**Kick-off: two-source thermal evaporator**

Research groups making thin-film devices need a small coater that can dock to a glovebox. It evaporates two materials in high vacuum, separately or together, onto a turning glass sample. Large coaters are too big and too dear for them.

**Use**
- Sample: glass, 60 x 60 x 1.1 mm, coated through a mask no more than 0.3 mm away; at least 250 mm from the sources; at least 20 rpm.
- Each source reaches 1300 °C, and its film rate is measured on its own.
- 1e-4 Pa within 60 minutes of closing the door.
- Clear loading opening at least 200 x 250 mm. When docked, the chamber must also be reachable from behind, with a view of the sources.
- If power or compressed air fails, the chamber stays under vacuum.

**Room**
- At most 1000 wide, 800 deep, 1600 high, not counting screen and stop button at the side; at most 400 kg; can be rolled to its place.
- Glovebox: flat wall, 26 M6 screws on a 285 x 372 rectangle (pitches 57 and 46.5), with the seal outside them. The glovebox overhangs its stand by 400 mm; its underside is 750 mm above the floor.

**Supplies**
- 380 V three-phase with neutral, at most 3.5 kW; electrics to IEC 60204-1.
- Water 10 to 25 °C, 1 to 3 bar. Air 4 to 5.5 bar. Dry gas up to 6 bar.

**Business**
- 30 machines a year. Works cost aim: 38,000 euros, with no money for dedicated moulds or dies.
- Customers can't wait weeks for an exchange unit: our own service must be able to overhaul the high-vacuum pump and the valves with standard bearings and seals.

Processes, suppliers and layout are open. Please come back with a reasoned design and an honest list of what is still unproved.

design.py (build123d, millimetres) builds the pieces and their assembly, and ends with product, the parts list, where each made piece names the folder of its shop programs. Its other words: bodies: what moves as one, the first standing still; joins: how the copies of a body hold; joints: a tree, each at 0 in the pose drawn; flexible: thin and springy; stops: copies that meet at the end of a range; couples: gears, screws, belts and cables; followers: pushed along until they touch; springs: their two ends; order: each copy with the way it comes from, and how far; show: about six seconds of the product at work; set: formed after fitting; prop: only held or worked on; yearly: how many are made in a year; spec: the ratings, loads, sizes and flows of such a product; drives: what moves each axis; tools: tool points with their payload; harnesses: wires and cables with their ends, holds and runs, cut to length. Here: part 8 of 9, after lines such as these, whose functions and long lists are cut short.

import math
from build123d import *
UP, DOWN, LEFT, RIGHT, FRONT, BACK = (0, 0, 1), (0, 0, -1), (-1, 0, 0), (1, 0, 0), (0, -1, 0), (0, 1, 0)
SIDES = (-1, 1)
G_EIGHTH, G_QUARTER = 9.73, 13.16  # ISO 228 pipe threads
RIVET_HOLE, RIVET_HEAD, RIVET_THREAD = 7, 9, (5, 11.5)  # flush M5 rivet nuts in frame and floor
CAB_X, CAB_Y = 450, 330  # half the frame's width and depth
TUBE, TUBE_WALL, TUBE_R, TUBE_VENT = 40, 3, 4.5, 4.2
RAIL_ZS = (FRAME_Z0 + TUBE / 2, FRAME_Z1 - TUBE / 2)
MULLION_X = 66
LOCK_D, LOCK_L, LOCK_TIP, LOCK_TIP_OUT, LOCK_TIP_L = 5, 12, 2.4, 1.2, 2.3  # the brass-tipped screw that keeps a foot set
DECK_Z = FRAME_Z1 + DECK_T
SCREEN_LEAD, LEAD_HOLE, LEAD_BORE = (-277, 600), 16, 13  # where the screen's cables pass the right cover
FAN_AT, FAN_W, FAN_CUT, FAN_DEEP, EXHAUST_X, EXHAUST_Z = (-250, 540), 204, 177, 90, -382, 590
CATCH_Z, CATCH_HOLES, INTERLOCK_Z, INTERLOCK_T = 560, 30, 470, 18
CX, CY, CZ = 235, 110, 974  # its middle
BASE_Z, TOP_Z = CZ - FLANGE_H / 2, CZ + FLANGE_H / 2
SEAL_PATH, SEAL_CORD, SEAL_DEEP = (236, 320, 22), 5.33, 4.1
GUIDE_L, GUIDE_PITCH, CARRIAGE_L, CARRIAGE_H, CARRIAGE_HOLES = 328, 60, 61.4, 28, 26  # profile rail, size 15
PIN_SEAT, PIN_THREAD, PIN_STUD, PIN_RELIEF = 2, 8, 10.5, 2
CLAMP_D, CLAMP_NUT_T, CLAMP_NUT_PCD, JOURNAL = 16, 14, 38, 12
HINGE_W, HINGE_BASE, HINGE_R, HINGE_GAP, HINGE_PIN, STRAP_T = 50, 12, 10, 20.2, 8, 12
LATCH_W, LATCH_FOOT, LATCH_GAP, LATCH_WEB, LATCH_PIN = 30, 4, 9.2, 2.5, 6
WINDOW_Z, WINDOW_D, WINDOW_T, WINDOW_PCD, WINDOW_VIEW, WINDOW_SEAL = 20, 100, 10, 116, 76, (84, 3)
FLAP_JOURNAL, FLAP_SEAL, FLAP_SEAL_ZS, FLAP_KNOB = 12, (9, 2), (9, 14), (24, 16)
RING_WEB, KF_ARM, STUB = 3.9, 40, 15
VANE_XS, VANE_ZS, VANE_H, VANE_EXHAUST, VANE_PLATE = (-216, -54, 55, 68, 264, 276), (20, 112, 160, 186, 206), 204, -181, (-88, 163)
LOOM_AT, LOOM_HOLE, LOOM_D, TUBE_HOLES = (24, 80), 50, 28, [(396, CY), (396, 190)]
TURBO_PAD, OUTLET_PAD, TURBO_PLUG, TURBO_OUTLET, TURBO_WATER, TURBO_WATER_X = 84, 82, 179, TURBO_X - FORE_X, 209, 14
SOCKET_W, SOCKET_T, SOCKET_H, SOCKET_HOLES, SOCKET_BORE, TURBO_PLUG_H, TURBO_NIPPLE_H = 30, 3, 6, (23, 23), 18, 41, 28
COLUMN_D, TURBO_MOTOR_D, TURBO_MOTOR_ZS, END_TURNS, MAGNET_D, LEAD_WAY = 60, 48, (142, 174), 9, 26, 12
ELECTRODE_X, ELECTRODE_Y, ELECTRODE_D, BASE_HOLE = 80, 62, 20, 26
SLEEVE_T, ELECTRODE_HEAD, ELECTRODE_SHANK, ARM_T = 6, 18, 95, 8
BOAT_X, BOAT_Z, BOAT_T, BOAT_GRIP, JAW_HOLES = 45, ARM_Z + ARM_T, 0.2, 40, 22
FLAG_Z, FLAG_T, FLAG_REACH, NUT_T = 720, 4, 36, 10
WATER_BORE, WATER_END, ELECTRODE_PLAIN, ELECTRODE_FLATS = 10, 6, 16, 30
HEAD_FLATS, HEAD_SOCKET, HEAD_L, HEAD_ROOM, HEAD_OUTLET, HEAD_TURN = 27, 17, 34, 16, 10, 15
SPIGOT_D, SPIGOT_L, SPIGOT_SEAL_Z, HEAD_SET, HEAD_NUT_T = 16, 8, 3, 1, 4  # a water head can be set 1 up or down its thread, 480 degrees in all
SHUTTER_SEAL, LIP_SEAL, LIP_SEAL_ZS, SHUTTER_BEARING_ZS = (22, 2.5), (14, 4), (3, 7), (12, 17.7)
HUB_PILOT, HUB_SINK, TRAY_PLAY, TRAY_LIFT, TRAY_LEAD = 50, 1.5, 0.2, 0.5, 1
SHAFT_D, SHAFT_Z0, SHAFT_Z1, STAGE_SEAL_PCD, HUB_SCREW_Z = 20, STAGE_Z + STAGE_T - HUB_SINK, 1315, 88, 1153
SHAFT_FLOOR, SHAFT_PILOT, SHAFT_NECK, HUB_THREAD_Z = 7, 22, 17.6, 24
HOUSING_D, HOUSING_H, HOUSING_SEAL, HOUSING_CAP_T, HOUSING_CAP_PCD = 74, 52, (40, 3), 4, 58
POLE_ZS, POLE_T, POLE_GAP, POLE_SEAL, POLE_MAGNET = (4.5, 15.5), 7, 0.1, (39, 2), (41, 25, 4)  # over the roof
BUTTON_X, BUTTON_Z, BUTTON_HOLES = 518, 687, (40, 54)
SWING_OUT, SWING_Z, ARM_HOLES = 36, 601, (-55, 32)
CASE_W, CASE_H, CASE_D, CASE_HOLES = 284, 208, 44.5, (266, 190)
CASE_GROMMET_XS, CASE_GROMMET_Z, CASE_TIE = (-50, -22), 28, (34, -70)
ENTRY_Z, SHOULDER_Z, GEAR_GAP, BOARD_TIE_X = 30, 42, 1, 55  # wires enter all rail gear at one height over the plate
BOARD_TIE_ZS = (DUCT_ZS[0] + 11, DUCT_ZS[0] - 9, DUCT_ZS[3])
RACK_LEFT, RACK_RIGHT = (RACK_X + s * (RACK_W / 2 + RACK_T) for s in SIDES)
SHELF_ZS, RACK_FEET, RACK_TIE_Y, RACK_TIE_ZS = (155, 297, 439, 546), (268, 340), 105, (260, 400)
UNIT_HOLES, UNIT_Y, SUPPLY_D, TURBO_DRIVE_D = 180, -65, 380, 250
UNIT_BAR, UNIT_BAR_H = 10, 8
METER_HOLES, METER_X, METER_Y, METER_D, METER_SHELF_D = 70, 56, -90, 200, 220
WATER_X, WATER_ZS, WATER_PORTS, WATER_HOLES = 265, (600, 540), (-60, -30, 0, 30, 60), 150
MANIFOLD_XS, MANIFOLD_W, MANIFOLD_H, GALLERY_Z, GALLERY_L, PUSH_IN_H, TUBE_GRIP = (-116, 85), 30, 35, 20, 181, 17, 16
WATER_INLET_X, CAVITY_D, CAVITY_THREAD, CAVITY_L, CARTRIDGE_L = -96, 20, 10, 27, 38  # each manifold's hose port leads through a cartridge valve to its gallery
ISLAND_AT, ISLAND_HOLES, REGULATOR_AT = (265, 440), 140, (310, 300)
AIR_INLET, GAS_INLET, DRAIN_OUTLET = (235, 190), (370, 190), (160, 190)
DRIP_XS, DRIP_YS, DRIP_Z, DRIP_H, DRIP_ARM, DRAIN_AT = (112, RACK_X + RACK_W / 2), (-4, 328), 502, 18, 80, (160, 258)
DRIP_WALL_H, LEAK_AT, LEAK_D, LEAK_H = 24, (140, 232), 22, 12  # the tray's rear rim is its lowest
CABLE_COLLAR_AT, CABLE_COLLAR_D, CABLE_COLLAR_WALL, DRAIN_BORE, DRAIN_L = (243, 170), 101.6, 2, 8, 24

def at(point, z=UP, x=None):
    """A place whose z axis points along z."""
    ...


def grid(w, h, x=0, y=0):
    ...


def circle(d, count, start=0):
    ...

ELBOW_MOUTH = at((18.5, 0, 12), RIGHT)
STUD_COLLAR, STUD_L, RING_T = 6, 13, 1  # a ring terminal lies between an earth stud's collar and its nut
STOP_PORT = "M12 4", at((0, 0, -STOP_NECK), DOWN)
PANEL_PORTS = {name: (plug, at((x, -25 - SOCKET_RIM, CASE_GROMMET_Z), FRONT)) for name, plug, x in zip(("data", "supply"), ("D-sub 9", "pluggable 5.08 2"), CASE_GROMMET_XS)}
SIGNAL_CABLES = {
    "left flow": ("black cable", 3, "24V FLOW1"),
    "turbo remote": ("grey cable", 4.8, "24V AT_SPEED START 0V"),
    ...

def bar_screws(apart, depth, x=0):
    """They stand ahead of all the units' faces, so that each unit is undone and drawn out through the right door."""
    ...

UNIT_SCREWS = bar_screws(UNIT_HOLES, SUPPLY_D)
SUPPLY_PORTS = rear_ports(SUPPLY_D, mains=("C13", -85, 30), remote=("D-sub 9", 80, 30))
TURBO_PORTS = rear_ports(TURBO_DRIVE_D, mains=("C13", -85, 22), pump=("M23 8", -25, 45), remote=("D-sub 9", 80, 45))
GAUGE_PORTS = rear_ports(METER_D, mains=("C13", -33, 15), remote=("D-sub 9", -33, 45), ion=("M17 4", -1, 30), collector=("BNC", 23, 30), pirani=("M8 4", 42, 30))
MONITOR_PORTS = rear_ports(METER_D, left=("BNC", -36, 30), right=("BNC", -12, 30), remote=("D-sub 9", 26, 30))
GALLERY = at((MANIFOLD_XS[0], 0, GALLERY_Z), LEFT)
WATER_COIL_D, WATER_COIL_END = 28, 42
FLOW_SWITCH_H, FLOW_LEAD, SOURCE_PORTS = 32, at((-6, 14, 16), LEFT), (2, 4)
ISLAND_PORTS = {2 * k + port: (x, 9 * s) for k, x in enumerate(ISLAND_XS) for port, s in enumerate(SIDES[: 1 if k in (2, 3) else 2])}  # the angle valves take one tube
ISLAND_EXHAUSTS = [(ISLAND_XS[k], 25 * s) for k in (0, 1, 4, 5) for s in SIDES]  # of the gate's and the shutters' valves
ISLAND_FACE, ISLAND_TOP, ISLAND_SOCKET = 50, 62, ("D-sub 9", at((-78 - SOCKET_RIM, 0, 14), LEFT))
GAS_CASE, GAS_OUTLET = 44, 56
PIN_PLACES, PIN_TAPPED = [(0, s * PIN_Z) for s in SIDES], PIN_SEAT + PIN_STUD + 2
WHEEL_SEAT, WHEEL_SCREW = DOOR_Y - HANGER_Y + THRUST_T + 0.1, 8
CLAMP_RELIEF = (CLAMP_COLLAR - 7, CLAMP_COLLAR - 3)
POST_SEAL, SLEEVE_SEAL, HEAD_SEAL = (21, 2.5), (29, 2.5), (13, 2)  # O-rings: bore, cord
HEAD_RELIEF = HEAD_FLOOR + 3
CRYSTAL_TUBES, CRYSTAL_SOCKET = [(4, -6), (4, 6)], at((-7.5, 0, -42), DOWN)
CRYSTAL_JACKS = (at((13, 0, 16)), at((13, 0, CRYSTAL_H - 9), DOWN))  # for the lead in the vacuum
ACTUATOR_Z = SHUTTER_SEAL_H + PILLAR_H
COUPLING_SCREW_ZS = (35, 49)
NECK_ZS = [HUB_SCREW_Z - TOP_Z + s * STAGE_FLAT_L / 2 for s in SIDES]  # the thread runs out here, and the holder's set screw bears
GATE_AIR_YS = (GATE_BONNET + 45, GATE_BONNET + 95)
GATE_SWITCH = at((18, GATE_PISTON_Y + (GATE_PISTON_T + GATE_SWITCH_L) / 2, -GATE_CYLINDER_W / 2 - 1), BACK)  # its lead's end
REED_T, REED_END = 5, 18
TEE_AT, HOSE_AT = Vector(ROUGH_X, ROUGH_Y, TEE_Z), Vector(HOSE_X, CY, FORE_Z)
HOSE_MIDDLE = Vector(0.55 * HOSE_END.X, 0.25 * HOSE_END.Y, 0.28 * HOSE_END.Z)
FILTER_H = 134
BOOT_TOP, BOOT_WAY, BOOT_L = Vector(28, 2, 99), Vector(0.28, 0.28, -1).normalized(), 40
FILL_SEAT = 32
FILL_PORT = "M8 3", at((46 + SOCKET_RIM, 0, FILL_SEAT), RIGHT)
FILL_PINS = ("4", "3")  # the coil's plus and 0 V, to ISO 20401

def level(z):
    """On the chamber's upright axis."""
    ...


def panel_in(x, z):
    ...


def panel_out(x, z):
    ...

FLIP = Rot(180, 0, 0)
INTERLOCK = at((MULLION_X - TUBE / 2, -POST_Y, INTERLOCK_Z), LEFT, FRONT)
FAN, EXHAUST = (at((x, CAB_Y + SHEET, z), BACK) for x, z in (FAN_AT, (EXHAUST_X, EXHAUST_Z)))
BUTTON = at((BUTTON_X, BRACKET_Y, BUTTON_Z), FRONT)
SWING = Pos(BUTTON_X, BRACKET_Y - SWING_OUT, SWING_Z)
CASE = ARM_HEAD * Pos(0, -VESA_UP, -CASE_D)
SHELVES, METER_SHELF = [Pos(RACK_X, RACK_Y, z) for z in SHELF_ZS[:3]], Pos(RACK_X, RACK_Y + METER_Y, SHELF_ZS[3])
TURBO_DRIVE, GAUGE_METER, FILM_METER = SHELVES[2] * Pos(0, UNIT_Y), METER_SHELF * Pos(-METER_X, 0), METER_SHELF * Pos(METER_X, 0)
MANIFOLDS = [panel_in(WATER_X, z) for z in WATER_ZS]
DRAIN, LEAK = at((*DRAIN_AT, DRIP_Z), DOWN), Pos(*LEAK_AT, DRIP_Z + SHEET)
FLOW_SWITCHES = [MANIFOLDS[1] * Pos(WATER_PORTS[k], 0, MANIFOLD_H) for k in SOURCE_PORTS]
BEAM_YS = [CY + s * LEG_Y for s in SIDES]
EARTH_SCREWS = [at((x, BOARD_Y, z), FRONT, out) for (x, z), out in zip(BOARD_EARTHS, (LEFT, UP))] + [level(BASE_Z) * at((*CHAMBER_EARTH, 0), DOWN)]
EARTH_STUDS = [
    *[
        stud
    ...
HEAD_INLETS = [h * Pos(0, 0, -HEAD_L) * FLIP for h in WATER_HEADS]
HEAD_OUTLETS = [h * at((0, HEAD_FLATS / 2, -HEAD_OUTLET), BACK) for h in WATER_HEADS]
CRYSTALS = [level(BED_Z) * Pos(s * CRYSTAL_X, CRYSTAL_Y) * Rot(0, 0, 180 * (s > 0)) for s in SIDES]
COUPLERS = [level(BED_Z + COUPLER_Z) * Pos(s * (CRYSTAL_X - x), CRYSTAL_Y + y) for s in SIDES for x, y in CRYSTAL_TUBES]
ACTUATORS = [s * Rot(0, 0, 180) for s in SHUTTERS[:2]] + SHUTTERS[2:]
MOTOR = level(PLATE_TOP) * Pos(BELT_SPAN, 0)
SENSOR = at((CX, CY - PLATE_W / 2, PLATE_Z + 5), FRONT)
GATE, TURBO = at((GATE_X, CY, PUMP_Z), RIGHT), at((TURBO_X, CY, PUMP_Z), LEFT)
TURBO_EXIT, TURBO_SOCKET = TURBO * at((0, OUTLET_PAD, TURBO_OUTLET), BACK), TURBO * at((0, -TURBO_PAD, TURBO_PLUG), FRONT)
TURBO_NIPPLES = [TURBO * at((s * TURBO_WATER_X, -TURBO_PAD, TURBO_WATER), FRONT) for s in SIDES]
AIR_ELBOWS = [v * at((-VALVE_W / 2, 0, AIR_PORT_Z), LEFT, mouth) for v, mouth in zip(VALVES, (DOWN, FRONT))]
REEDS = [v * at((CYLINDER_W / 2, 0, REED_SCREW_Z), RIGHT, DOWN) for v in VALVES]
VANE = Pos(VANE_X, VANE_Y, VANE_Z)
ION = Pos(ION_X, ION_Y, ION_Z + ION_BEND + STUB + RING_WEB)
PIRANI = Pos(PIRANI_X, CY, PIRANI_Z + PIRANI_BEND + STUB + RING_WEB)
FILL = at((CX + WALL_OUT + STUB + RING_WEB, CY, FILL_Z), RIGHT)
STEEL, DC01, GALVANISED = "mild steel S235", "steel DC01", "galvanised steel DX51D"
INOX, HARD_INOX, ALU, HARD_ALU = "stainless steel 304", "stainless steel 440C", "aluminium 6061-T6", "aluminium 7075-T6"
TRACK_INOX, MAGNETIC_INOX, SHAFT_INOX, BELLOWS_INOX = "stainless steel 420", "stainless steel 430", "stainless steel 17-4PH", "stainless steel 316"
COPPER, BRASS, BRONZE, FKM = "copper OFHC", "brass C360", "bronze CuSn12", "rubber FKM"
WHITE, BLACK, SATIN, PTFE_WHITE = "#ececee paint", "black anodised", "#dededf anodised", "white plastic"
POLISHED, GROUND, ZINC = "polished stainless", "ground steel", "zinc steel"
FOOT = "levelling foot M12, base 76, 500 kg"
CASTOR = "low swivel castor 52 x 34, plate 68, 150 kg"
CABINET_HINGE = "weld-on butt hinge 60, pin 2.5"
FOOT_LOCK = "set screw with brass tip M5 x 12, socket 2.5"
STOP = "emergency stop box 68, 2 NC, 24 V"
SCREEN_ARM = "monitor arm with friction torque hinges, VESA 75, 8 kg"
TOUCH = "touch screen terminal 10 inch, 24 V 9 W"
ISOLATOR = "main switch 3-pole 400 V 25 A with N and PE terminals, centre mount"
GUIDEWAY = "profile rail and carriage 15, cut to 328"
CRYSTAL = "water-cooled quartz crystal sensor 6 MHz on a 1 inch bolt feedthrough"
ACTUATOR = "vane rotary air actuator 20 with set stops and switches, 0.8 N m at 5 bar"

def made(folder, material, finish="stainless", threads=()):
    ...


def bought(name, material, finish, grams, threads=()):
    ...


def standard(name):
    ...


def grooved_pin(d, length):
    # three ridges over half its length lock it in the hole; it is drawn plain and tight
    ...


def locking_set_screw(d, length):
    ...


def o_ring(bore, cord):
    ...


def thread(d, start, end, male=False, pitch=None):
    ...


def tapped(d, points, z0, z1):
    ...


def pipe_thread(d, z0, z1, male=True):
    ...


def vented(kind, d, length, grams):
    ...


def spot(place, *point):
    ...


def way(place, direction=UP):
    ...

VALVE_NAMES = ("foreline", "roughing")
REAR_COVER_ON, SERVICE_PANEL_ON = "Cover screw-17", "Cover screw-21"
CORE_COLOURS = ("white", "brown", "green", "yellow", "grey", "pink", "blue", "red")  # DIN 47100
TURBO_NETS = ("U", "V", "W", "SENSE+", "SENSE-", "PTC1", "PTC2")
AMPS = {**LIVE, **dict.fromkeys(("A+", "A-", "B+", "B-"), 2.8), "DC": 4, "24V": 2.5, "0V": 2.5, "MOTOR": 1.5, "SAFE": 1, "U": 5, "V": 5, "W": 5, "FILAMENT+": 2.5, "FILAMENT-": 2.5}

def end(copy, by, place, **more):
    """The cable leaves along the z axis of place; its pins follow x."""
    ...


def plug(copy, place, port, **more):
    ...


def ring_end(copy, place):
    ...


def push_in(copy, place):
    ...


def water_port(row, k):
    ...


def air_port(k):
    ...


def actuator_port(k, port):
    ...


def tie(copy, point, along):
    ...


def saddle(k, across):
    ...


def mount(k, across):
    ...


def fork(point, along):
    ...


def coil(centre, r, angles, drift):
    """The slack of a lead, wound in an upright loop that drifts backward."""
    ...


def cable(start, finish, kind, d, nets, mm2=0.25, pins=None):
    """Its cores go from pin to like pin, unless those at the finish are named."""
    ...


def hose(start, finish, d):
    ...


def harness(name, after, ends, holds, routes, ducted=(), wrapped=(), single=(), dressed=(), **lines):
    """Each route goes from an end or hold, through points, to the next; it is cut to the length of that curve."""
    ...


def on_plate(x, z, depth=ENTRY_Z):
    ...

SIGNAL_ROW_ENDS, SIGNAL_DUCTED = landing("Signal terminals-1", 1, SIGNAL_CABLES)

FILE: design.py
CONTROL_ENDS = {
    **{f"gauge {name}": plug("Gauge controller-1", GAUGE_METER, GAUGE_PORTS[name]) for name in ("remote", "ion", "collector", "pirani")},
    **{f"source {k} remote": plug(f"Source supply-{k}", SHELVES[k - 1], SUPPLY_PORTS["remote"]) for k in (1, 2)},
    **{f"turbo {name}": plug("Turbo drive-1", TURBO_DRIVE, TURBO_PORTS[name]) for name in ("remote", "pump")},
    **{f"screen {name}": plug("Touch panel-1", CASE, port, fitted_in_place=True, after="Panel clip-1") for name, port in PANEL_PORTS.items()},
    "monitor": plug("Thickness monitor-1", FILM_METER, MONITOR_PORTS["remote"]),
    "island": plug("Valve island-1", panel_in(*ISLAND_AT), ISLAND_SOCKET),
    "fill valve": plug("Fill valve-1", FILL, FILL_PORT),
    **{f"{name} flow": end(f"Flow switch-{k}", "lead", FLOW_SWITCHES[k - 1] * FLOW_LEAD) for k, name in enumerate(("left", "right"), 1)},
    "leak sensor": end("Leak sensor-1", "lead", LEAK * Pos(0, 0, LEAK_H)),
    "water valve": end("Water valve-1", "lead", MANIFOLDS[0] * GALLERY * at((0, -WATER_COIL_D / 2, WATER_COIL_END - 10), FRONT)),
    "gate switch": end("Gate cylinder-1", "lead", GATE * GATE_SWITCH),
    **{f"{name} switch": end(f"Reed switch-{k}", "lead", REEDS[k - 1] * at((-5, 0, REED_T / 2), LEFT)) for k, name in enumerate(VALVE_NAMES, 1)},
    **{f"{name} switch": end(f"Shutter actuator-{k}", "lead", ACTUATORS[k - 1] * at((0, 17.5, ACTUATOR_Z + 69), BACK)) for k, name in enumerate(("left", "right", "sample"), 1)},
    "left door": end("Door switch-1", "lead", INTERLOCK * at((-9, 0, INTERLOCK_T / 2), LEFT)),
    "stop button": plug("Stop box-1", BUTTON, STOP_PORT),
    "stage motor": end("Stage motor-1", "lead", MOTOR * at((0, 28, 56), BACK)),
    "home sensor": end("Sensor plug-1", "mould", SENSOR * at((0, -41, 5), FRONT)),
    "turbo motor": end("Turbo socket-1", "M23 8", TURBO_SOCKET * Pos(0, 0, SOCKET_H + TURBO_PLUG_H), drawn="Turbo plug-1"),
    "ion": end("Ion plug-1", "mould", ION * Pos(0, 0, 108)),
    "collector": end("Collector boot-1", "mould", ION * Plane(BOOT_TOP + BOOT_WAY * BOOT_L, z_dir=BOOT_WAY).location),
    "pirani": end("Pirani head-1", "mould", PIRANI * Pos(0, 0, 82)),
    **{f"turbo water {k}": end(f"Turbo nipple-{k + 1}", "fitting", place * Pos(0, 0, TURBO_NIPPLE_H)) for k, place in enumerate(TURBO_NIPPLES)},
    **{f"stage water {k}": end(copy, "fitting", level(SHAFT_Z1) * at((x, 0, z), LEFT)) for k, (copy, x, z) in enumerate((("Union cap-1", -30, 44), ("Union body-1", -31, 19)))},
    **{f"water {row} {k}": water_port(row, k) for row in (0, 1) for k in (0, 1)},
    **{f"gate air {k}": end("Gate cylinder-1", "fitting", GATE * at((50, y, 0), RIGHT)) for k, y in enumerate(GATE_AIR_YS)},
    **{f"{name} air {port}": actuator_port(k, port) for k, name in ((1, "left"), (3, "sample")) for port in (0, 1)},
    **{f"{name} air": end(f"Air elbow-{k}", "fitting", AIR_ELBOWS[k - 1] * ELBOW_MOUTH) for k, name in enumerate(VALVE_NAMES, 1)},
}
AIR_USERS = {0: "gate air 0", 1: "gate air 1", 2: "sample air 0", 3: "sample air 1", 4: "roughing air", 6: "foreline air", 8: "left air 0", 9: "left air 1"}
LOOM_SIGNALS = ("island", "left flow", "right flow", "leak sensor", "water valve", "gate switch", "foreline switch", "roughing switch", "sample switch", "stage motor", "home sensor")
CONTROL_ENDS |= SIGNAL_ROW_ENDS | {f"air {k}": air_port(k) for k in AIR_USERS}


def signal_cable(name):
    return cable(f"row {name}", name, *SIGNAL_CABLES[name], 0.5 if name in ("stage motor", "screen supply") else 0.25, FILL_PINS if name == "fill valve" else None)


CONTROL = harness(
    "Control",
    SERVICE_PANEL_ON,
    CONTROL_ENDS,
    {
        "plate": tie("Mounting plate-1", on_plate(BOARD_TIE_X, BOARD_TIE_ZS[1], 12), RIGHT),
        "middle beam": saddle(1, 19),
        "right beam": saddle(2, 18),
        "post": saddle(3, 11),
        "mullion": tie("Mullion-1", (MULLION_X, TUBE - CAB_Y + 3, 610), UP),
        **{f"rack {k}": tie("Right rack side-1", (RACK_RIGHT + 3 * k, RACK_TIE_Y, z), UP) for k, z in enumerate(RACK_TIE_ZS, 1)},
        "side rail": mount(3, 4),
        "wall": mount(5, 4),
        "cover": fork((CAB_X + 22, *SCREEN_LEAD), RIGHT),
        "arm": tie("Arm base-1", spot(SWING, 0, -28, -76), RIGHT),
        "case": tie("Screen back-1", spot(CASE, *CASE_TIE, CASE_D + 5.5), way(CASE, BACK)),
    },
    [
        ["plate", (112, -52, 672), "middle beam"],
        ["plate", (98, -110, 668), (76, -235, 668), "mullion"],
        ["plate", (103, -35, 645), (88, 15, 622), (78, 52, 618), (108, 70, 622), "left switch"],
        ["mullion", (MULLION_X - 20, -266, 520), (MULLION_X - 28, -270, 482), "left door"],
        ["middle beam", (205, -8, 668), (192, 20, 618), "gauge remote"],
        ["middle beam", (242, BEAM_YS[0], 677), "right beam"],
        ["right beam", (360, -8, 664), (354, 20, 608), "monitor"],
        ["right beam", (378, 2, 645), (394, 44, 545), (390, 74, 494), (360, 68, 482), "turbo remote"],
        ["right beam", (378, 25, 640), (375, 130, 622), (350, 158, 634), "right switch"],
        ["right beam", (385, 20, 660), (399, 160, 660), "side rail"],
        ["side rail", (*TUBE_HOLES[1], DECK_Z + 2), "wall"],
        ["wall", (398, 205, 890), (420, 216, 978), "fill valve"],
        ["right beam", (384, 5, 635), (394, 90, 500), "rack 2"],
        ["rack 2", (396, 140, 345), (378, 192, 329), "source 2 remote"],
        ["rack 2", (RACK_RIGHT + 5, RACK_TIE_Y, 330), "rack 1"],
        ["rack 1", (396, 140, 203), (378, 192, 187), "source 1 remote"],
        # to the stop button and the screen
        ["right beam", (372, -80, 668), (378, -225, 618), "post"],
        ["post", (CAB_X, *SCREEN_LEAD), "cover"],
        ["cover", (502, -258, 610), (516, -218, 660), "stop button"],
        ["cover", (492, -274, 580), (464, -285, 522), (473, -318, 480), (492, -358, 503), "arm"],
        ["arm", (560, -366, 542), spot(CASE, 115, -14, CASE_D + 18), spot(CASE, 60, -10, CASE_D + 22), "case"],
        *[["case", spot(CASE, CASE_TIE[0] - 16, -CASE_H / 2 - 12, 46), spot(CASE, x + 16, -CASE_H / 2 - 17, 33), spot(CASE, x, -CASE_H / 2, CASE_GROMMET_Z), f"screen {name}"] for name, x in zip(PANEL_PORTS, CASE_GROMMET_XS)],
    ],
    [run for name, run in SIGNAL_DUCTED.items() if name not in LOOM_SIGNALS],
    single=("side rail", "wall", "mullion"),
    cables=[signal_cable(name) for name in SIGNAL_CABLES if name not in LOOM_SIGNALS],
)

LOOM = harness(
    "Chamber loom",
    SERVICE_PANEL_ON,
    CONTROL_ENDS,
    {
        "plate": tie("Mounting plate-1", on_plate(BOARD_TIE_X, BOARD_TIE_ZS[0], 7), RIGHT),
        "gauges": fork((165, 58, 580), RIGHT),
        "tubes": fork((70, 170, 590), (0.5, 0.85, -0.2)),
        "valves": fork((180, 232, 440), RIGHT),
        "deck": tie("Loom bracket-1", (*LOOM_AT, RAIL_ZS[1]), UP),
        "foot": fork((34, 88, 800), (0.2, 0.25, 1)),
        "hose": tie("Foreline hose-1", tuple(HOSE_AT + HOSE_MIDDLE + (4, -13, 0)), (0.93, 0.27, -0.25)),
        "foreline": fork((-218, 139, 833), RIGHT),
        "port": mount(1, LOOM_D),
        "roof": fork((70, 194, 1160), UP),
        "cylinder": mount(9, 3),
        "turbo": fork((-222, 153, 1269), (0.68, 0.43, 0.6)),
    },
    [
        # under the deck
        ["plate", (86, -54, 679), (102, -22, 668), (85, 20, 642), (48, 66, 642), "deck"],
        ["deck", (40, 78, 640), (105, 64, 590), "gauges"],
        ["gauges", (198, 38, 578), "gauge ion"],
        ["gauges", (218, 30, 577), "gauge collector"],
        ["gauges", (234, 34, 577), "gauge pirani"],
        ["deck", (28, 88, 610), (64, 120, 502), (165, 130, 478), (226, 102, 483), "turbo pump"],
        ["deck", (34, 102, 635), "tubes"],
        *[["tubes", (130, 228 - 8 * k, 592 - 40 * row), (184 + 28 * k, 242 - 6 * k, WATER_ZS[row]), f"water {row} {k}"] for row in (0, 1) for k in (0, 1)],
        ["tubes", (108, 250, 570), (185, 279, 558), "left flow"],
        ["tubes", (106, 254, 578), (190, 284, 573), (272, 281, 568), "right flow"],
        ["tubes", (104, 214, 572), (133, 229, 552), "leak sensor"],
        ["tubes", (98, 232, 596), (118, 268, 600), "water valve"],
        ["tubes", (90, 250, 520), (104, 305, 455), "island"],
        ["tubes", (88, 214, 520), (118, 230, 455), "valves"],
        *[["tubes", (60, 136, 620), (70, 116, 680 - 11 * port), f"left air {port}"] for port in (0, 1)],
        *[["valves", spot(panel_in(*ISLAND_AT), ISLAND_PORTS[k][0] - 12, 0.8 * ISLAND_PORTS[k][1], ISLAND_TOP + 28 + 2 * k), f"air {k}"] for k in AIR_USERS],
        # above the deck
        ["deck", (26, 81, 760), "foot"],
        ["foot", (17, 120, 840), (-14, 170, 848), (-16, 222, 858), (-12, 240, 892), "roughing air"],
        ["foot", (15, 110, 838), (-30, 148, 843), (-58, 165, 842), (-66, 171, 855), (-52, 176, 860), (-41, 181, 848), (-55, 186, 837), (-71, 190, 845), (-66, 194, 859), "roughing switch"],
        ["foot", (22, 102, 828), (-25, 116, 824), "hose"],
        ["hose", (-125, 108, 828), (-168, 128, 824), "foreline"],
        ["foreline", (-262, 142, 848), (-298, 135, 859), (-321, 116, 846), "foreline air"],
        ["foreline", (-246, 136, 815), (-238, 131, 788), (-247, 127, 773), (-259, 124, 780), (-257, 119, 794), (-245, 114, 796), (-236, 112, 780), (-238, 110, 760), (-251, 110, 750), "foreline switch"],
        ["foot", (50, 122, 885), (64, 168, 955), "port"],
        ["port", (70, 191, 1100), "roof"],
        ["roof", (22, 204, 1251), (-17, 212, 1289), (-100, 211, 1312), (-166, 188, 1299), "turbo"],
        ["turbo", (-264, 121, 1220), "turbo motor"],
        *[["turbo", (-272, 128 + 7 * s, 1236), (-299, 114 + 12 * s, 1195), f"turbo water {k}"] for k, s in enumerate(SIDES)],
        ["roof", (58, 208, 1235), (18, 200, 1285), (-20, 192, 1322), "gate air 0"],
        ["roof", (56, 212, 1238), (6, 212, 1296), (-22, 212, 1345), (-10, 212, 1376), (-18, 204, 1398), (-46, 190, 1390), "gate air 1"],
        ["roof", (56, 190, 1228), (12, 135, 1272), "cylinder"],
        ["cylinder", *coil((-6, CY + 8, 1368), 13, (-100, -50, 0, 50, 100, 150), 7), (-56, 160, 1354), (-94, 156, 1346), (-101, 138, 1338), "gate switch"],
        ["roof", (100, 168, 1214), (115, 135, 1262), (104, 108, 1301), (73, 84, 1316), "ion"],
        ["roof", (80, 172, 1200), (90, 125, 1206), "collector"],
        ["roof", (110, 210, 1205), (160, 215, 1226), (200, 215, 1256), (300, 205, 1268), (385, 172, 1271), (414, 124, 1262), "pirani"],
        ["roof", (100, 202, 1208), (195, 207, 1247), (280, 200, 1256), (340, 196, 1290), (346, 172, 1331), "stage motor"],
        ["roof", (92, 168, 1202), (128, 115, 1221), (165, 85, 1239), (200, 58, 1232), (222, 48, 1214), "home sensor"],
        *[["roof", (88, 188 + 7 * k, 1228), (118, 160, 1274 - 8 * k), (160, 124 - 7 * k, 1322 - 8 * k), f"stage water {k}"] for k in (0, 1)],
        *[["roof", (80, 184 + 5 * port, 1220), (106, 168, 1246 + 11 * port), f"sample air {port}"] for port in (0, 1)],
        ["roof", (100, 208, 1235), (148, 208, 1298), "sample switch"],
    ],
    [SIGNAL_DUCTED[name] for name in LOOM_SIGNALS],
    wrapped=("foot", "port", "roof"),
    single=("cylinder",),
    dressed=("gate switch",),
    cables=[
        *map(signal_cable, LOOM_SIGNALS),
        cable("turbo pump", "turbo motor", "black screened cable", 12, " ".join([*TURBO_NETS, "PE"]), 1),
        cable("gauge ion", "ion", "black cable", 5, "FILAMENT+ FILAMENT- GRID CASE", 0.5),
        cable("gauge pirani", "pirani", "black cable", 4, "BRIDGE WIRE COMPENSATOR COMMON"),
        {"kind": "black coax", "d": 4, "from": "gauge collector", "to": "collector"},
        *[hose(f"water {row} {k}", f"{user} water {row}", 6) for row in (0, 1) for k, user in enumerate(("turbo", "stage"))],
        *[hose(f"air {k}", user, 4) for k, user in AIR_USERS.items()],
    ],
)

MOTOR_LEADS = harness(
    "Turbo motor leads",
    "Socket seal-1",
    {
        "winding": end("Motor winding-2", "lead", TURBO * at((0, 2 - TURBO_MOTOR_D / 2, TURBO_PLUG), FRONT), pitch=1.3),
        "socket": end("Turbo socket-1", "solder", TURBO_SOCKET * FLIP, pins={str(k): spot(TURBO_SOCKET, *pin, 0) for k, pin in enumerate(circle(10, len(TURBO_NETS)), 1)}),
    },
    {},
    [["winding", *[spot(TURBO, x, y, TURBO_PLUG + z) for x, y, z in ((2, -33, 0), (17, -39, -6), (29, -43, 4), (22, -51, 13), (6, -60, 6), (0, -72, 0))], "socket"]],  # with slack to solder the socket
    wires=[[net, f"winding.{k}", f"socket.{k}", f"AWG{20 if net in AMPS else 26} {colour} PTFE", AMPS.get(net, 0.1)] for k, (net, colour) in enumerate(zip(TURBO_NETS, CORE_COLOURS), 1)],
)

CRYSTAL_CABLES = harness(
    "Crystal cables",
    SERVICE_PANEL_ON,
    {
        **{f"{name} crystal": end(f"Crystal feedthrough-{k}", "SMA", CRYSTALS[k - 1] * CRYSTAL_SOCKET) for k, name in enumerate(("left", "right"), 1)},
        **{name: plug("Thickness monitor-1", FILM_METER, MONITOR_PORTS[name], keyed="numbered sleeves") for name in ("left", "right")},
    },
    {},
    [["left crystal", (135, 24, 645), (200, 32, 602), (268, 12, 580), "left"], ["right crystal", (348, 32, 650), (320, 18, 588), "right"]],
    cables=[{"kind": "black coax", "d": 3, "from": f"{name} crystal", "to": name} for name in ("left", "right")],
)

CRYSTAL_LEADS = harness(
    "Crystal leads",
    "Crystal head-2",
    {f"{part} {k}": end(f"Crystal {part}-{k}", "mould", CRYSTALS[k - 1] * jack) for k in (1, 2) for part, jack in zip(("feedthrough", "head"), CRYSTAL_JACKS)},
    {},
    [[f"feedthrough {k}", spot(CRYSTALS[k - 1], 12, 0, 70), spot(CRYSTALS[k - 1], 4, 0, 170), f"head {k}"] for k in (1, 2)],
    cables=[{"kind": "white PTFE coax", "d": 2, "from": f"feedthrough {k}", "to": f"head {k}"} for k in (1, 2)],
)

# Each source's two electrodes are cooled in series, and so are the two crystals.
WATER_ROUTES = [
    ["supply 2", (245, 228, 612), (188, 205, 608), (180, 110, 592), (160, 58, 600), "lance 1"],
    ["jacket 1", (167, CY, 677), "jacket 2"],
    ["lance 2", (158, 180, 585), (200, 215, 556), (252, 232, 542), "return 2"],
    ["supply 4", (334, 200, 598), (320, 80, 591), "lance 3"],
    ["jacket 3", (303, CY, 677), "jacket 4"],
    ["lance 4", (317, 190, 568), "return 4"],
    ["supply 3", (294, 160, 604), (290, 60, 604), (328, 24, 630), "crystal 4"],
    ["crystal 3", (308, 8, 636), (162, 8, 636), "crystal 1"],
    ["crystal 2", (130, 36, 610), (178, 86, 550), (278, 112, 542), (297, 210, 540), "return 3"],
]
WATER = harness(
    "Water",
    SERVICE_PANEL_ON,
    {
        **{f"{name} {k}": water_port(row, k) for row, name in enumerate(("supply", "return")) for k in (2, 3, 4)},
        **{f"lance {k}": push_in(f"Water fitting-{k + 10}", place) for k, place in enumerate(HEAD_INLETS, 1)},
        **{f"jacket {k}": push_in(f"Water fitting-{k + 14}", place) for k, place in enumerate(HEAD_OUTLETS, 1)},
        **{f"crystal {k}": end(f"Tube coupler-{k}", "fitting", place * FLIP) for k, place in enumerate(COUPLERS, 1)},
        "tray": end("Drain socket-1", "fitting", DRAIN * Pos(0, 0, DRAIN_L - TUBE_GRIP)),
        "drain": end("Exhaust union-2", "fitting", panel_out(*DRAIN_OUTLET) * at((0, 0, TUBE_GRIP - 18), DOWN)),
    },
    {},
    [*WATER_ROUTES, ["tray", (DRAIN_AT[0], 254, 400), (DRAIN_AT[0], 244, 270), (DRAIN_AT[0], 268, 205), "drain"]],
    cables=[*[hose(route[0], route[-1], 6) for route in WATER_ROUTES], hose("tray", "drain", 12)],
)

AIR_ROUTES = [
    ["air inlet", (235, 286, 215), (242, 294, 278), "regulator in"],
    ["regulator out", (384, 304, 330), (388, 314, 412), "island"],
    ["gas regulator", (377, 230, 204), (392, 145, 290), "rack"],
    ["rack", (*TUBE_HOLES[0], 560), "side rail"],
    ["side rail", (*TUBE_HOLES[0], DECK_Z + 4), "wall"],
    ["wall", (416, CY, 885), "fill valve"],
    *[[f"right air {port}", (392 - 5 * port, 130, 676 - 9 * port), (388, 215, 632 - 6 * port), (398, 285, 582 - 3 * port), "post"] for port in (0, 1)],
    *[["post", (392, 282, 478), (356, 232, 446 + 14 * port), (324, 226, 436 + 16 * port), f"air {port}"] for port in (0, 1)],
    ["filter", (EXHAUST_X + 10, 213, 563), "exhaust"],
]
AIR = harness(
    "Air, gas and exhaust",
    REAR_COVER_ON,
    {
        "air inlet": end("Bulkhead union-1", "fitting", panel_out(*AIR_INLET) * at((0, 0, -18), DOWN)),
        "gas regulator": end("Gas regulator-1", "fitting", panel_in(*GAS_INLET) * Pos(0, 0, GAS_OUTLET)),
        **{f"regulator {name}": end("Air regulator-1", "fitting", panel_in(*REGULATOR_AT) * at((32 * s, 0, 30), (s, 0, 0))) for s, name in zip(SIDES, ("in", "out"))},
        "island": end("Valve island-1", "fitting", panel_in(*ISLAND_AT) * at((92, 0, 12), RIGHT)),
        "fill valve": end("Fill valve-1", "fitting", FILL * at((0, -25, FILL_SEAT + 5), FRONT)),
        **{f"right air {port}": actuator_port(2, port) for port in (0, 1)},
        **{f"air {port}": air_port(10 + port) for port in (0, 1)},
        "filter": end("Mist filter-1", "fitting", VANE * Pos(VANE_EXHAUST, 0, VANE_H + RING_WEB + FILTER_H - TUBE_GRIP)),
        "exhaust": end("Exhaust union-1", "fitting", EXHAUST * at((0, 0, TUBE_GRIP - 18), DOWN)),
    },
    {"rack": tie("Right rack side-1", (RACK_RIGHT + 3, RACK_TIE_Y + 9, RACK_TIE_ZS[1]), UP), "side rail": mount(2, 6), "wall": mount(4, 6), "post": mount(10, 7)},
    AIR_ROUTES,
    single=("side rail", "wall"),
    cables=[
        hose("air inlet", "regulator in", 6),
        hose("regulator out", "island", 6),
        hose("gas regulator", "fill valve", 6),
        *[hose(f"air {port}", f"right air {port}", 4) for port in (0, 1)],
        hose("filter", "exhaust", 12),
    ],
)

EARTH_ROUTES = [
    *[[f"stud {k}", (s * 350, -305, 400), f"stud {k + 1}"] for k, s in zip((1, 3), SIDES)],
    *[[f"stud {k}", (s * 408, -142, 620), (s * 426, -175, 575), f"stud {k + 1}"] for k, s in zip((5, 7), SIDES)],
    *[[f"stud {k}", (x + 34, 304, 660), (x + 50, 310, 610), f"stud {k + 1}"] for k, x in ((9, -190), (11, 310))],
    ["stud 13", (-175, -262, 715), "stud 14"],
    ["stud 15", (-390, -85, 658), "plate"],
    ["stud 16", (290, 214, 738), "chamber"],
]
EARTH = harness(
    "Earth bonds",
    "Cover grommet-1",
    {
        **{f"stud {k}": ring_end(f"Earth stud-{k}", place * Pos(0, 0, STUD_COLLAR)) for k, (_, place) in enumerate(EARTH_STUDS, 1)},
        **{name: ring_end(f"Earth screw-{k}", EARTH_SCREWS[k - 1]) for k, name in ((2, "plate"), (3, "chamber"))},
    },
    {},
    EARTH_ROUTES,
    wires=[["PE", f"{route[0]}.1", f"{route[-1]}.1", "4 mm2 green-yellow flex"] for route in EARTH_ROUTES],
)

product = {
    "name": "Two-source thermal evaporator",
    "yearly": 30,
    "pieces": {
        "Post": made("post", STEEL, WHITE),
        "Bracket post": made("bracket_post", STEEL, WHITE),
        "Long rail": made("long_rail", STEEL, WHITE),
        "Rear rail": made("rear_rail", STEEL, WHITE),
        "Side rail": made("side_rail", STEEL, WHITE),
        "Chamber beam": made("chamber_beam", STEEL, WHITE),
        "Mullion": made("mullion", STEEL, WHITE),
        "Corner pad": made("corner_pad", STEEL, WHITE),
        "Foot lock": bought(FOOT_LOCK, "steel", "blackened steel", 1.2, thread(LOCK_D, (0, 0, LOCK_TIP_OUT), (0, 0, LOCK_L), male=True)),
        "Foot lock tip": bought(FOOT_LOCK, "brass", "brass", 0.09),
        "Foot stud": bought(FOOT, "steel", "zinc steel", 110, thread(12, (0, 0, 32), (0, 0, 120), male=True)),
        "Foot base": bought(FOOT, "PA6", "black plastic", 60),
        "Castor fork": bought(CASTOR, "steel", "black paint", 380),
        "Castor wheel": bought(CASTOR, "PA6", "black plastic", 80),
        "Castor axle": bought(CASTOR, "steel", "zinc steel", 30),
        "Castor screw": standard("ISO7380 M6x12"),
        "Deck": made("deck", STEEL, WHITE),
        "Rivet nut": {**bought("countersunk blind rivet nut M5, knurled, for 3 mm", "steel", ZINC, 2, thread(5, *[(0, 0, -z) for z in RIVET_THREAD])), "set": True},
        "Deck screw": standard("ISO10642 M5x20"),
        "Loom grommet": bought("rubber grommet 50 x 8", "rubber EPDM", "white rubber", 6),
        "Tube grommet": bought("rubber grommet 16 x 8", "rubber EPDM", "white rubber", 2),
        "Loom bracket": made("loom_bracket", GALVANISED, ZINC),
        "Tie saddle": bought("screw-on cable tie mount 20 x 14, M5", "PA6", "black plastic", 1.5),
        "Tie mount": bought("self-adhesive cable tie mount 28 x 20", "PA6", "white plastic", 2),
        "Earth stud": bought("earthing weld stud M5 with a contact collar 13, steel 4.8, copper plated", STEEL, "copper plated steel", 7.3, thread(5, (0, 0, STUD_COLLAR + RING_T), (0, 0, STUD_L), male=True)),
        "Earth nut": standard("ISO4032 M5"),
        "Earth screw": standard("ISO7380 M5x6"),
        "Cabinet floor": made("cabinet_floor", STEEL, WHITE),
        "Left cover": made("left_cover", DC01, WHITE),
        "Right cover": made("right_cover", DC01, WHITE),
        "Cover screw": standard("ISO7380 M5x16"),
        "Cover grommet": bought("slit rubber grommet 16 x 1.5", "rubber EPDM", "white rubber", 1),
        "Rear cover": made("rear_cover", DC01, WHITE),
        "Filter fan": bought("snap-in filter fan 204, 105 m3/h, 230 V 19 W", "ABS", "light grey plastic", 1100),
        "Exhaust union": bought("push-in bulkhead union M22 x 1, 12 mm tube", "brass", "nickel", 75, thread(22, (0, 0, 0), (0, 0, -18), True, 1)),
        "Exhaust nut": bought("bulkhead nut M22 x 1", "brass", "nickel", 10, thread(22, (0, 0, 0), (0, 0, 5), pitch=1)),
        "Service panel": made("service_panel", STEEL, WHITE),
        "Left door": made("left_door", DC01, WHITE),
        "Right door": made("right_door", DC01, WHITE),
        "Frame leaf": bought(CABINET_HINGE, STEEL, WHITE, 20),
        "Door leaf": bought(CABINET_HINGE, STEEL, WHITE, 9),
        "Door catch": bought("magnetic door catch 40 N", "steel", "zinc steel", 50),
        "Catch screw": standard("ISO7380 M4x10"),
        "Door switch": bought("coded magnetic safety switch, 2 NC, 24 V", "PBT-GF30", "red plastic", 40),
        "Door magnet": bought("coded magnet 40 x 13 x 12", "PBT-GF30", "red plastic", 16),
        "Door switch screw": standard("ISO7380 M4x25"),
        "Screen bracket": made("screen_bracket", STEEL, WHITE),
        "Bracket screw": standard("ISO7380 M5x16"),
        "Arm screw": standard("ISO7380 M6x12"),

        "Stop box": bought(STOP, "PC", "light grey plastic", 70, tapped(4, grid(*BUTTON_HOLES), 0, 10)),
        "Stop lid": bought(STOP, "PC", "#ecc016 plastic", 60),
        "Stop lid screw": bought(STOP, "steel", ZINC, 0.5),
        "Stop button": bought(STOP, "PC", "#a8142a plastic", 20),
        "Case screw": standard("ISO7380 M4x10"),
        "Arm base": bought(SCREEN_ARM, "aluminium", "black paint", 380, [t for z in ARM_HOLES for t in thread(6, (0, SWING_OUT, z), (0, SWING_OUT - 11, z))]),
        "Arm link": bought(SCREEN_ARM, "aluminium", "black paint", 380),
        "Arm head": bought(SCREEN_ARM, "steel", "black paint", 250),
        "Arm head screw": standard("ISO7380 M4x6"),
        "Screen case": made("screen_case", DC01, WHITE),
        "Screen standoff": bought("weld standoff M4 x 40", STEEL, WHITE, 12, thread(4, (0, 0, 40), (0, 0, 28))),
        "Screen back": made("screen_back", DC01, WHITE),
        "Screen grommet": bought("rubber grommet 14 x 1.5", "rubber EPDM", "black rubber", 1),
        "Touch panel": bought(TOUCH, "ABS", "#34333f plastic", 900),
        "Touch glass": bought(TOUCH, "glass", "#dfe2e6 plastic", 100),
        "Panel clip": bought(TOUCH, "steel", "zinc steel", 6),
        "Mounting plate": made("mounting_plate", GALVANISED, ZINC),
        "Plate screw": standard("ISO7380 M5x16"),
        "DIN rail": bought("top-hat rail 35 x 7.5, 380 long", "steel", ZINC, 135),
        "Wire duct": bought("slotted wire duct 40 x 60, 380 long", "PVC", "grey plastic", 75),
        "Duct lid": bought("wire duct lid 40, 380 long", "PVC", "grey plastic", 40),
        "Riser duct": bought("slotted wire duct 40 x 60, 406 long", "PVC", "grey plastic", 75),
        "Riser lid": bought("wire duct lid 40, 406 long", "PVC", "grey plastic", 42),
        "DIN screw": standard("ISO7380 M4x6"),
        "Main breaker": bought("rail breaker 3-pole C16 400 V", "PA6", "white plastic", 330),
        "Branch breaker": bought("rail breaker 1-pole C10 230 V", "PA6", "white plastic", 110),
        "Main contactor": bought("rail contactor 3-pole 18 A with mirror contact, coil 24 V DC", "PA6", "dark grey plastic", 480),
        "Contactor": bought("rail contactor 2-pole 20 A, coil 24 V DC", "PA6", "white plastic", 130),
        "Control breaker": bought("rail breaker 1-pole C3, 24 V DC", "PA6", "white plastic", 110),
        "Control supply": bought("rail supply 230 V to 24 V 5 A", "aluminium", "aluminium", 600),
        "Controller": bought("PLC 24 V, 14 inputs, 16 transistor outputs in two separately fed groups, two RS-485 ports", "ABS", "dark grey plastic", 420),
        "Analogue module": bought("analogue module 24 V, 4 inputs, 2 outputs", "ABS", "dark grey plastic", 190),
        "Safety relay": bought("emergency stop relay 24 V", "PA6", "yellow plastic", 200),
        "Stepper drive": bought("stepper drive 24 V 3 A with a current-select input", "aluminium", "black paint", 280),
        "Signal terminals": bought("row of 73 rail terminals 2.5 mm2, 5 wide, with bridging combs", "PA6", "grey plastic", 540),
        "Mains terminals": bought("row of 23 rail terminals 4 mm2 with bridging combs, PE footed on the rail", "PA6", "grey plastic", 250),
        "Rail stop": bought("snap-on end stop for a 35 mm rail", "PA6", "grey plastic", 8),
        "Left rack side": made("left_rack_side", DC01, WHITE),
        "Right rack side": made("right_rack_side", DC01, WHITE),
        "Rack shelf": made("rack_shelf", DC01, WHITE),
        "Drip tray": made("drip_tray", DC01, WHITE),
        "Cable collar": made("cable_collar", STEEL, WHITE),
        "Drain socket": bought("weld-on compression fitting, 12 mm tube", "steel", ZINC, 30),
        "Meter shelf": made("meter_shelf", DC01, WHITE),
        "Source supply": bought("DC supply 230 V to 8 V 180 A, 1500 W", "steel", "light grey paint", 8000, tapped(4, UNIT_SCREWS, 0, UNIT_BAR_H)),
        "Turbo drive": bought("turbo pump controller 230 V 300 W", "steel", "light grey paint", 3000, tapped(4, bar_screws(UNIT_HOLES, TURBO_DRIVE_D), 0, UNIT_BAR_H)),
        "Gauge controller": bought("ion and Pirani gauge controller 230 V 40 W", "steel", "dark grey paint", 1400, tapped(4, bar_screws(METER_HOLES, METER_D), 0, UNIT_BAR_H)),
        "Thickness monitor": bought("quartz thickness monitor, two channels with oscillators, 24 V 10 W", "steel", "dark grey paint", 900, tapped(4, bar_screws(METER_HOLES, METER_D), 0, UNIT_BAR_H)),
        "Shelf screw": standard("ISO7380 M4x10"),
        "Water manifold": made("water_manifold", BRASS, "brass"),
        "Water valve": bought("cartridge solenoid water valve M20 x 1.5 with its seals, normally closed, 10 bar, 24 V 6 W", "brass", "black plastic", 170, thread(CAVITY_D, (0, 0, 0), (0, 0, -CAVITY_THREAD), male=True)),
        "Check valve": bought("cartridge check valve for water M20 x 1.5 with its seals, opens at 0.05 bar", "brass", "brass", 65, thread(CAVITY_D, (0, 0, 0), (0, 0, -CAVITY_THREAD), male=True)),
        "Leak sensor": bought("optical water leak sensor 24 V, on while dry, with adhesive base", "PC", "grey plastic", 12),
        "Flow switch": bought("in-line water flow switch G1/8, closes over 0.5 l/min, 24 V 1 A", "brass", "nickel", 70, pipe_thread(G_EIGHTH, 0, -6) + pipe_thread(G_EIGHTH, FLOW_SWITCH_H, FLOW_SWITCH_H - 8, male=False)),
        "Water port": bought("push-in water fitting G1/4, 10 mm tube", "brass", "nickel", 22, pipe_thread(G_QUARTER, 0, -6)),
        "Water fitting": bought("push-in water fitting G1/8, 6 mm tube", "brass", "nickel", 12, pipe_thread(G_EIGHTH, 0, -6)),
        "Valve island": bought("manifold of six 5/2 solenoid valves, 24 V", "aluminium", "aluminium", 1100, tapped(5, [(s * ISLAND_HOLES / 2, 0) for s in SIDES], 0, 10) + tapped(5, ISLAND_EXHAUSTS, ISLAND_FACE, ISLAND_FACE - 6)),
        "Exhaust throttle": bought("air exhaust throttle M5 with silencer and lock nut", "brass", "nickel", 6, pipe_thread(5, 0, -4)),
        "Air regulator": bought("air filter regulator with gauge, 10 bar", "aluminium", "light grey paint", 280, tapped(5, [(s * 12, 0) for s in SIDES], 0, 10)),
        "Service screw": standard("ISO7380 M5x10"),
        "Isolator": bought(ISOLATOR, "PA6", "black plastic", 130),
        "Isolator plate": bought(ISOLATOR, "PA6", "yellow plastic", 25),
        "Isolator knob": bought(ISOLATOR, "PA6", "red plastic", 12),
        "Mains gland": bought("nylon cable gland M20 x 1.5", "PA6", "black plastic", 12, thread(20, (0, 0, 0), (0, 0, -18), True, 1.5)),
        "Gland nut": bought("gland nut M20 x 1.5", "PA6", "black plastic", 3, thread(20, (0, 0, 0), (0, 0, 6), pitch=1.5)),
        "Bulkhead union": bought("push-in bulkhead union M14 x 1, 6 mm tube", "brass", "nickel", 28, thread(14, (0, 0, 0), (0, 0, -18), True, 1)),
        "Gas regulator": bought("panel-mount gas regulator M14 x 1, 6 bar to 30 mbar, with relief valve at 70 mbar", "aluminium", "aluminium", 260, thread(14, (0, 0, 0), (0, 0, -22), True, 1)),
        "Bulkhead nut": bought("bulkhead nut M14 x 1", "brass", "nickel", 4, thread(14, (0, 0, 0), (0, 0, 4), pitch=1)),
        "Front flange": made("front_flange", INOX),
        "Rear flange": made("rear_flange", INOX),
        "Left wall": made("left_wall", INOX),
        "Right wall": made("right_wall", INOX),
        "Chamber roof": made("chamber_roof", INOX),
        "Chamber floor": made("chamber_floor", INOX),
        "Chamber leg": made("chamber_leg", INOX),
        "Middle leg": made("middle_leg", INOX),
        "Leg screw": standard("ISO4762 M8x20"),
        "Port flange": made("port_flange", INOX),
        "Port ring": made("port_ring", INOX),
        "Port tube": made("port_tube", INOX, POLISHED),
        "Wall stub": made("wall_stub", INOX),
        "Ion elbow": bought("butt-weld tube elbow 28 x 2, one long leg", INOX, POLISHED, 105),
        "Ion stub": made("ion_stub", INOX),
        "Pirani elbow": bought("butt-weld tube elbow 20 x 2, one long leg", INOX, POLISHED, 65),
        "Pirani stub": made("pirani_stub", INOX),
        "Door seal": o_ring(336, SEAL_CORD),
        "Left liner": made("left_liner", INOX),
        "Right liner": made("right_liner", INOX),
        "Liner spacer": bought("stainless spacer 10 x 4.5 x 5", INOX, "stainless", 2.5),
        "Liner screw": vented("button head", 4, 12, 1.5),
        "Rail bar": made("rail_bar", ALU, BLACK),
        "Bar screw": standard("ISO7380 M6x20"),
        "Guide rail": bought(GUIDEWAY, "bearing steel", "ground steel", 470),
        "Guide carriage": bought(GUIDEWAY, "bearing steel", "ground steel", 180, tapped(4, grid(CARRIAGE_HOLES, CARRIAGE_HOLES), CARRIAGE_H, CARRIAGE_H - 6)),
        "Guide screw": standard("ISO4762 M4x18"),
        "Left end block": made("left_end_block", ALU, BLACK),
        "Right end block": made("right_end_block", ALU, BLACK),
        "Long block screw": standard("ISO4762 M4x25"),
        "Short block screw": standard("ISO4762 M4x16"),
        "Carriage plate": made("carriage_plate", INOX),
        "Hanger": made("hanger", ALU, BLACK),
        "Carriage screw": standard("ISO4762 M4x20"),
        "Hanger screw": standard("ISO4762 M4x16"),
        "Ball bush": bought("round-flange linear bearing for shaft 20, flange 54, sealed", "bearing steel", "ground steel", 180),
        "Bush screw": standard("ISO4762 M5x12"),
        "Guide pin": made("guide_pin", HARD_INOX, GROUND, thread(PIN_THREAD, (0, 0, -PIN_RELIEF), (0, 0, -PIN_STUD), male=True)),
        "Front door": made("front_door", ALU, SATIN, tapped(PIN_THREAD, PIN_PLACES, -PIN_SEAT, -PIN_TAPPED)),
        "Clamp nut": made("clamp_nut", BRONZE, "bronze", thread(CLAMP_D, (0, 0, CLAMP_NUT_T), (0, 0, 0))),
        "Flange screw": standard("ISO4762 M5x16"),
        "Clamp screw": made("clamp_screw", INOX, "stainless", thread(CLAMP_D, (0, 0, 0), (0, 0, CLAMP_RELIEF[0]), male=True)),
        "Screw bush": bought("sintered bronze flanged bush 12 x 16 x 16.5", "sintered bronze", "bronze", 12),
        "Thrust washer": bought("bronze thrust washer 12 x 24 x 1.5", "sintered bronze", "bronze", 4),
        "Handwheel": bought("three-spoke stainless handwheel 90, bore 12", INOX, POLISHED, 380, thread(5, (0, 13, WHEEL_SCREW), (0, 6, WHEEL_SCREW))),
        "Handwheel screw": locking_set_screw(5, 8),
        "Door handle": bought("bridge handle, holes 112 apart", "PA6-GF30", "black plastic", 65),
        "Handle screw": standard("ISO4762 M6x40"),
        "Keeper": made("keeper", ALU, "aluminium"),
        "Keeper screw": standard("ISO4762 M6x25"),
        "Keeper lip": made("keeper_lip", INOX),
        "Rear door": made("rear_door", INOX),
        "Window seal": o_ring(*WINDOW_SEAL),
        "Window": bought("borosilicate sight glass 100 x 10", "glass", "clear", 175),
        "Window cushion": bought("PTFE gasket 100 x 80 x 1", "PTFE", "white plastic", 6),
        "Window ring": made("window_ring", INOX),
        "Shield glass": bought("borosilicate glass disc 85 x 2", "glass", "clear", 25),
        "Door liner": made("door_liner", INOX),
        "Shield screw": vented("button head", 4, 8, 1.2),
        "Window spindle": made("window_spindle", BRONZE, "bronze"),
        "Spindle seal": o_ring(*FLAP_SEAL),
        "Window shutter": made("window_shutter", INOX),
        "Hinge block": made("hinge_block", INOX),
        "Hinge strap": made("hinge_strap", INOX),
        "Hinge pin": grooved_pin(HINGE_PIN, HINGE_W),
        "Hinge screw": standard("ISO4762 M6x20"),
        "Latch block": made("latch_block", INOX),
        "Latch screw": standard("ISO4762 M6x12"),
        "Latch pin": grooved_pin(LATCH_PIN, LATCH_W),
        "Latch fork": made("latch_fork", INOX),
        "Swing bolt": bought("swing bolt M8 x 36, eye 6", INOX, "stainless", 24, thread(8, (0, 0, 14), (0, 0, 36), male=True)),
        "Star knob": bought("star knob 40, M8 through", "PA6", "black plastic", 28, thread(8, (0, 0, 0), (0, 0, 26))),
        "Electrode": made("electrode", COPPER, "copper", thread(ELECTRODE_D, (0, 0, -ELECTRODE_PLAIN), (0, 0, SPIGOT_L - ELECTRODE_SHANK), male=True)),
        "Electrode seal": o_ring(*POST_SEAL),
        "Insulating sleeve": made("insulating_sleeve", "PTFE", PTFE_WHITE),
        "Sleeve seal": o_ring(*SLEEVE_SEAL),
        "Insulating bar": made("insulating_bar", "G10 laminate", "#b9c49a plastic"),
        "Disc spring": bought("disc spring DIN 2093 C 40, 40 x 20.4 x 1, free height 2.3", "spring steel", "blackened steel", 7),
        "Electrode nut": bought("brass lock nut M20 x 1.5", "brass", "brass", 27, thread(ELECTRODE_D, (0, 0, 0), (0, 0, NUT_T), pitch=1.5)),
        "Cable flag": made("cable_flag", COPPER, "copper"),
        "Cable lug": bought("angled tubular cable lug 50 mm2, M8", "copper", "tin", 30),
        "Lug bolt": standard("ISO4017 M8x20"),
        "Lug washer": bought("conical clamping washer DIN 6796 M8", INOX, "stainless", 3),
        "Lug nut": standard("ISO4032 M8"),
        "Water head": made("water_head", BRASS, "brass", thread(ELECTRODE_D, (0, 0, HEAD_SOCKET), (0, 0, HEAD_RELIEF))),
        "Head nut": bought("thin brass lock nut M20 x 1.5, 4 high", "brass", "brass", 11, thread(ELECTRODE_D, (0, 0, 0), (0, 0, HEAD_NUT_T))),
        "Lance": made("lance", "brass C260", "brass"),
        "Head seal": o_ring(*HEAD_SEAL),
        "Source arm": made("source_arm", COPPER, "copper"),
        "Source arm screw": vented("socket cap", 8, 20, 14),
        "Boat": bought(f"tungsten evaporation boat 90 x 15 x {BOAT_T}, 180 A", "tungsten", "dark grey metal", 5.3),
        "Boat jaw": made("boat_jaw", COPPER, "copper"),
        "Jaw screw": standard("ISO4762 M5x12"),
        "Divider": made("divider", INOX),
        "Crystal feedthrough": bought(CRYSTAL, INOX, "stainless", 240, thread(25.4, (0, 0, -10), (0, 0, -28), True, 1.814)),
        "Crystal head": bought(CRYSTAL, INOX, "stainless", 110),
        "Crystal": bought(CRYSTAL, "quartz glass", "gold", 0.1),
        "Crystal cap": bought(CRYSTAL, INOX, "stainless", 4.5),
        "Crystal nut": bought("feedthrough nut 1-14", INOX, "stainless", 24, thread(25.4, (0, 0, 0), (0, 0, 8), pitch=1.814)),
        "Tube coupler": bought("straight union, ferrule for 6 mm metal tube to push-in 6", "brass", "nickel", 12),
        "Shutter feedthrough": made("shutter_feedthrough", ALU, BLACK),
        "Lip seal": bought("rotary shaft seal 8 x 14 x 4, FKM", FKM, "black rubber", 0.6),
        "Shutter bearing": standard("BEARING 688"),
        "Shutter race": standard("BEARING 688"),
        "Shaft clip": standard("DIN6799 6"),
        "Bore clip": {**bought("bore circlip DIN 472 16 x 1, groove 16.8 x 1.1", "spring steel", "blackened spring steel", 0.6), "flexible": True},
        "Shutter shaft": made("shutter_shaft", SHAFT_INOX, GROUND),
        "Shutter seal": o_ring(*SHUTTER_SEAL),
        "Feedthrough screw": standard("ISO4762 M5x25"),
        "Shutter coupling": bought("beam coupling 20 x 24, bores 8 and 6", "aluminium", "aluminium", 16, [t for z in COUPLING_SCREW_ZS for t in thread(4, (10, 0, z), (3, 0, z))]),
        "Actuator pillar": bought("stainless spacer 8 x 4.5 x 32", INOX, "stainless", 9),
        "Shutter actuator": bought(ACTUATOR, "aluminium", "aluminium", 200),
        "Actuator shaft": bought(ACTUATOR, "steel", "ground steel", 30),
        "Actuator screw": standard("ISO4762 M4x45"),
        "Shutter hub": made("shutter_hub", INOX),
        "Hub screw": locking_set_screw(4, 6),
        "Source shutter": made("source_shutter", INOX),
        "Sample shutter": made("sample_shutter", INOX),
        "Stage feedthrough": made("stage_feedthrough", INOX, POLISHED),
        "Pole piece": made("pole_piece", MAGNETIC_INOX),
        "Pole seal": o_ring(*POLE_SEAL),
        "Pole magnet": bought("ring magnet 41 x 25 x 4, SmCo, magnetised through", "samarium cobalt", "dark grey metal", 28),
        "Bearing spacer": made("bearing_spacer", INOX),
        "Stage bearing": standard("BEARING 6004"),
        "Stage race": standard("BEARING 6004"),
        "Bearing cap": made("bearing_cap", INOX, POLISHED),
        "Bearing cap screw": standard("ISO10642 M4x12"),
        "Stage shaft": made("stage_shaft", SHAFT_INOX, GROUND, thread(SHAFT_D, (0, 0, SHAFT_Z0 - TOP_Z), (0, 0, NECK_ZS[0]), male=True)),
        "Stage seal": o_ring(*HOUSING_SEAL),
        "Stage hub": made("stage_hub", ALU, "aluminium", thread(SHAFT_D, (0, 0, -HUB_SINK), (0, 0, HUB_THREAD_Z))),
        "Stage plate": made("stage_plate", ALU, "aluminium"),
        "Tray rail": made("tray_rail", INOX),
        "Tray rail screw": standard("ISO4762 M4x20"),
        "Tray stop": grooved_pin(3, 16),
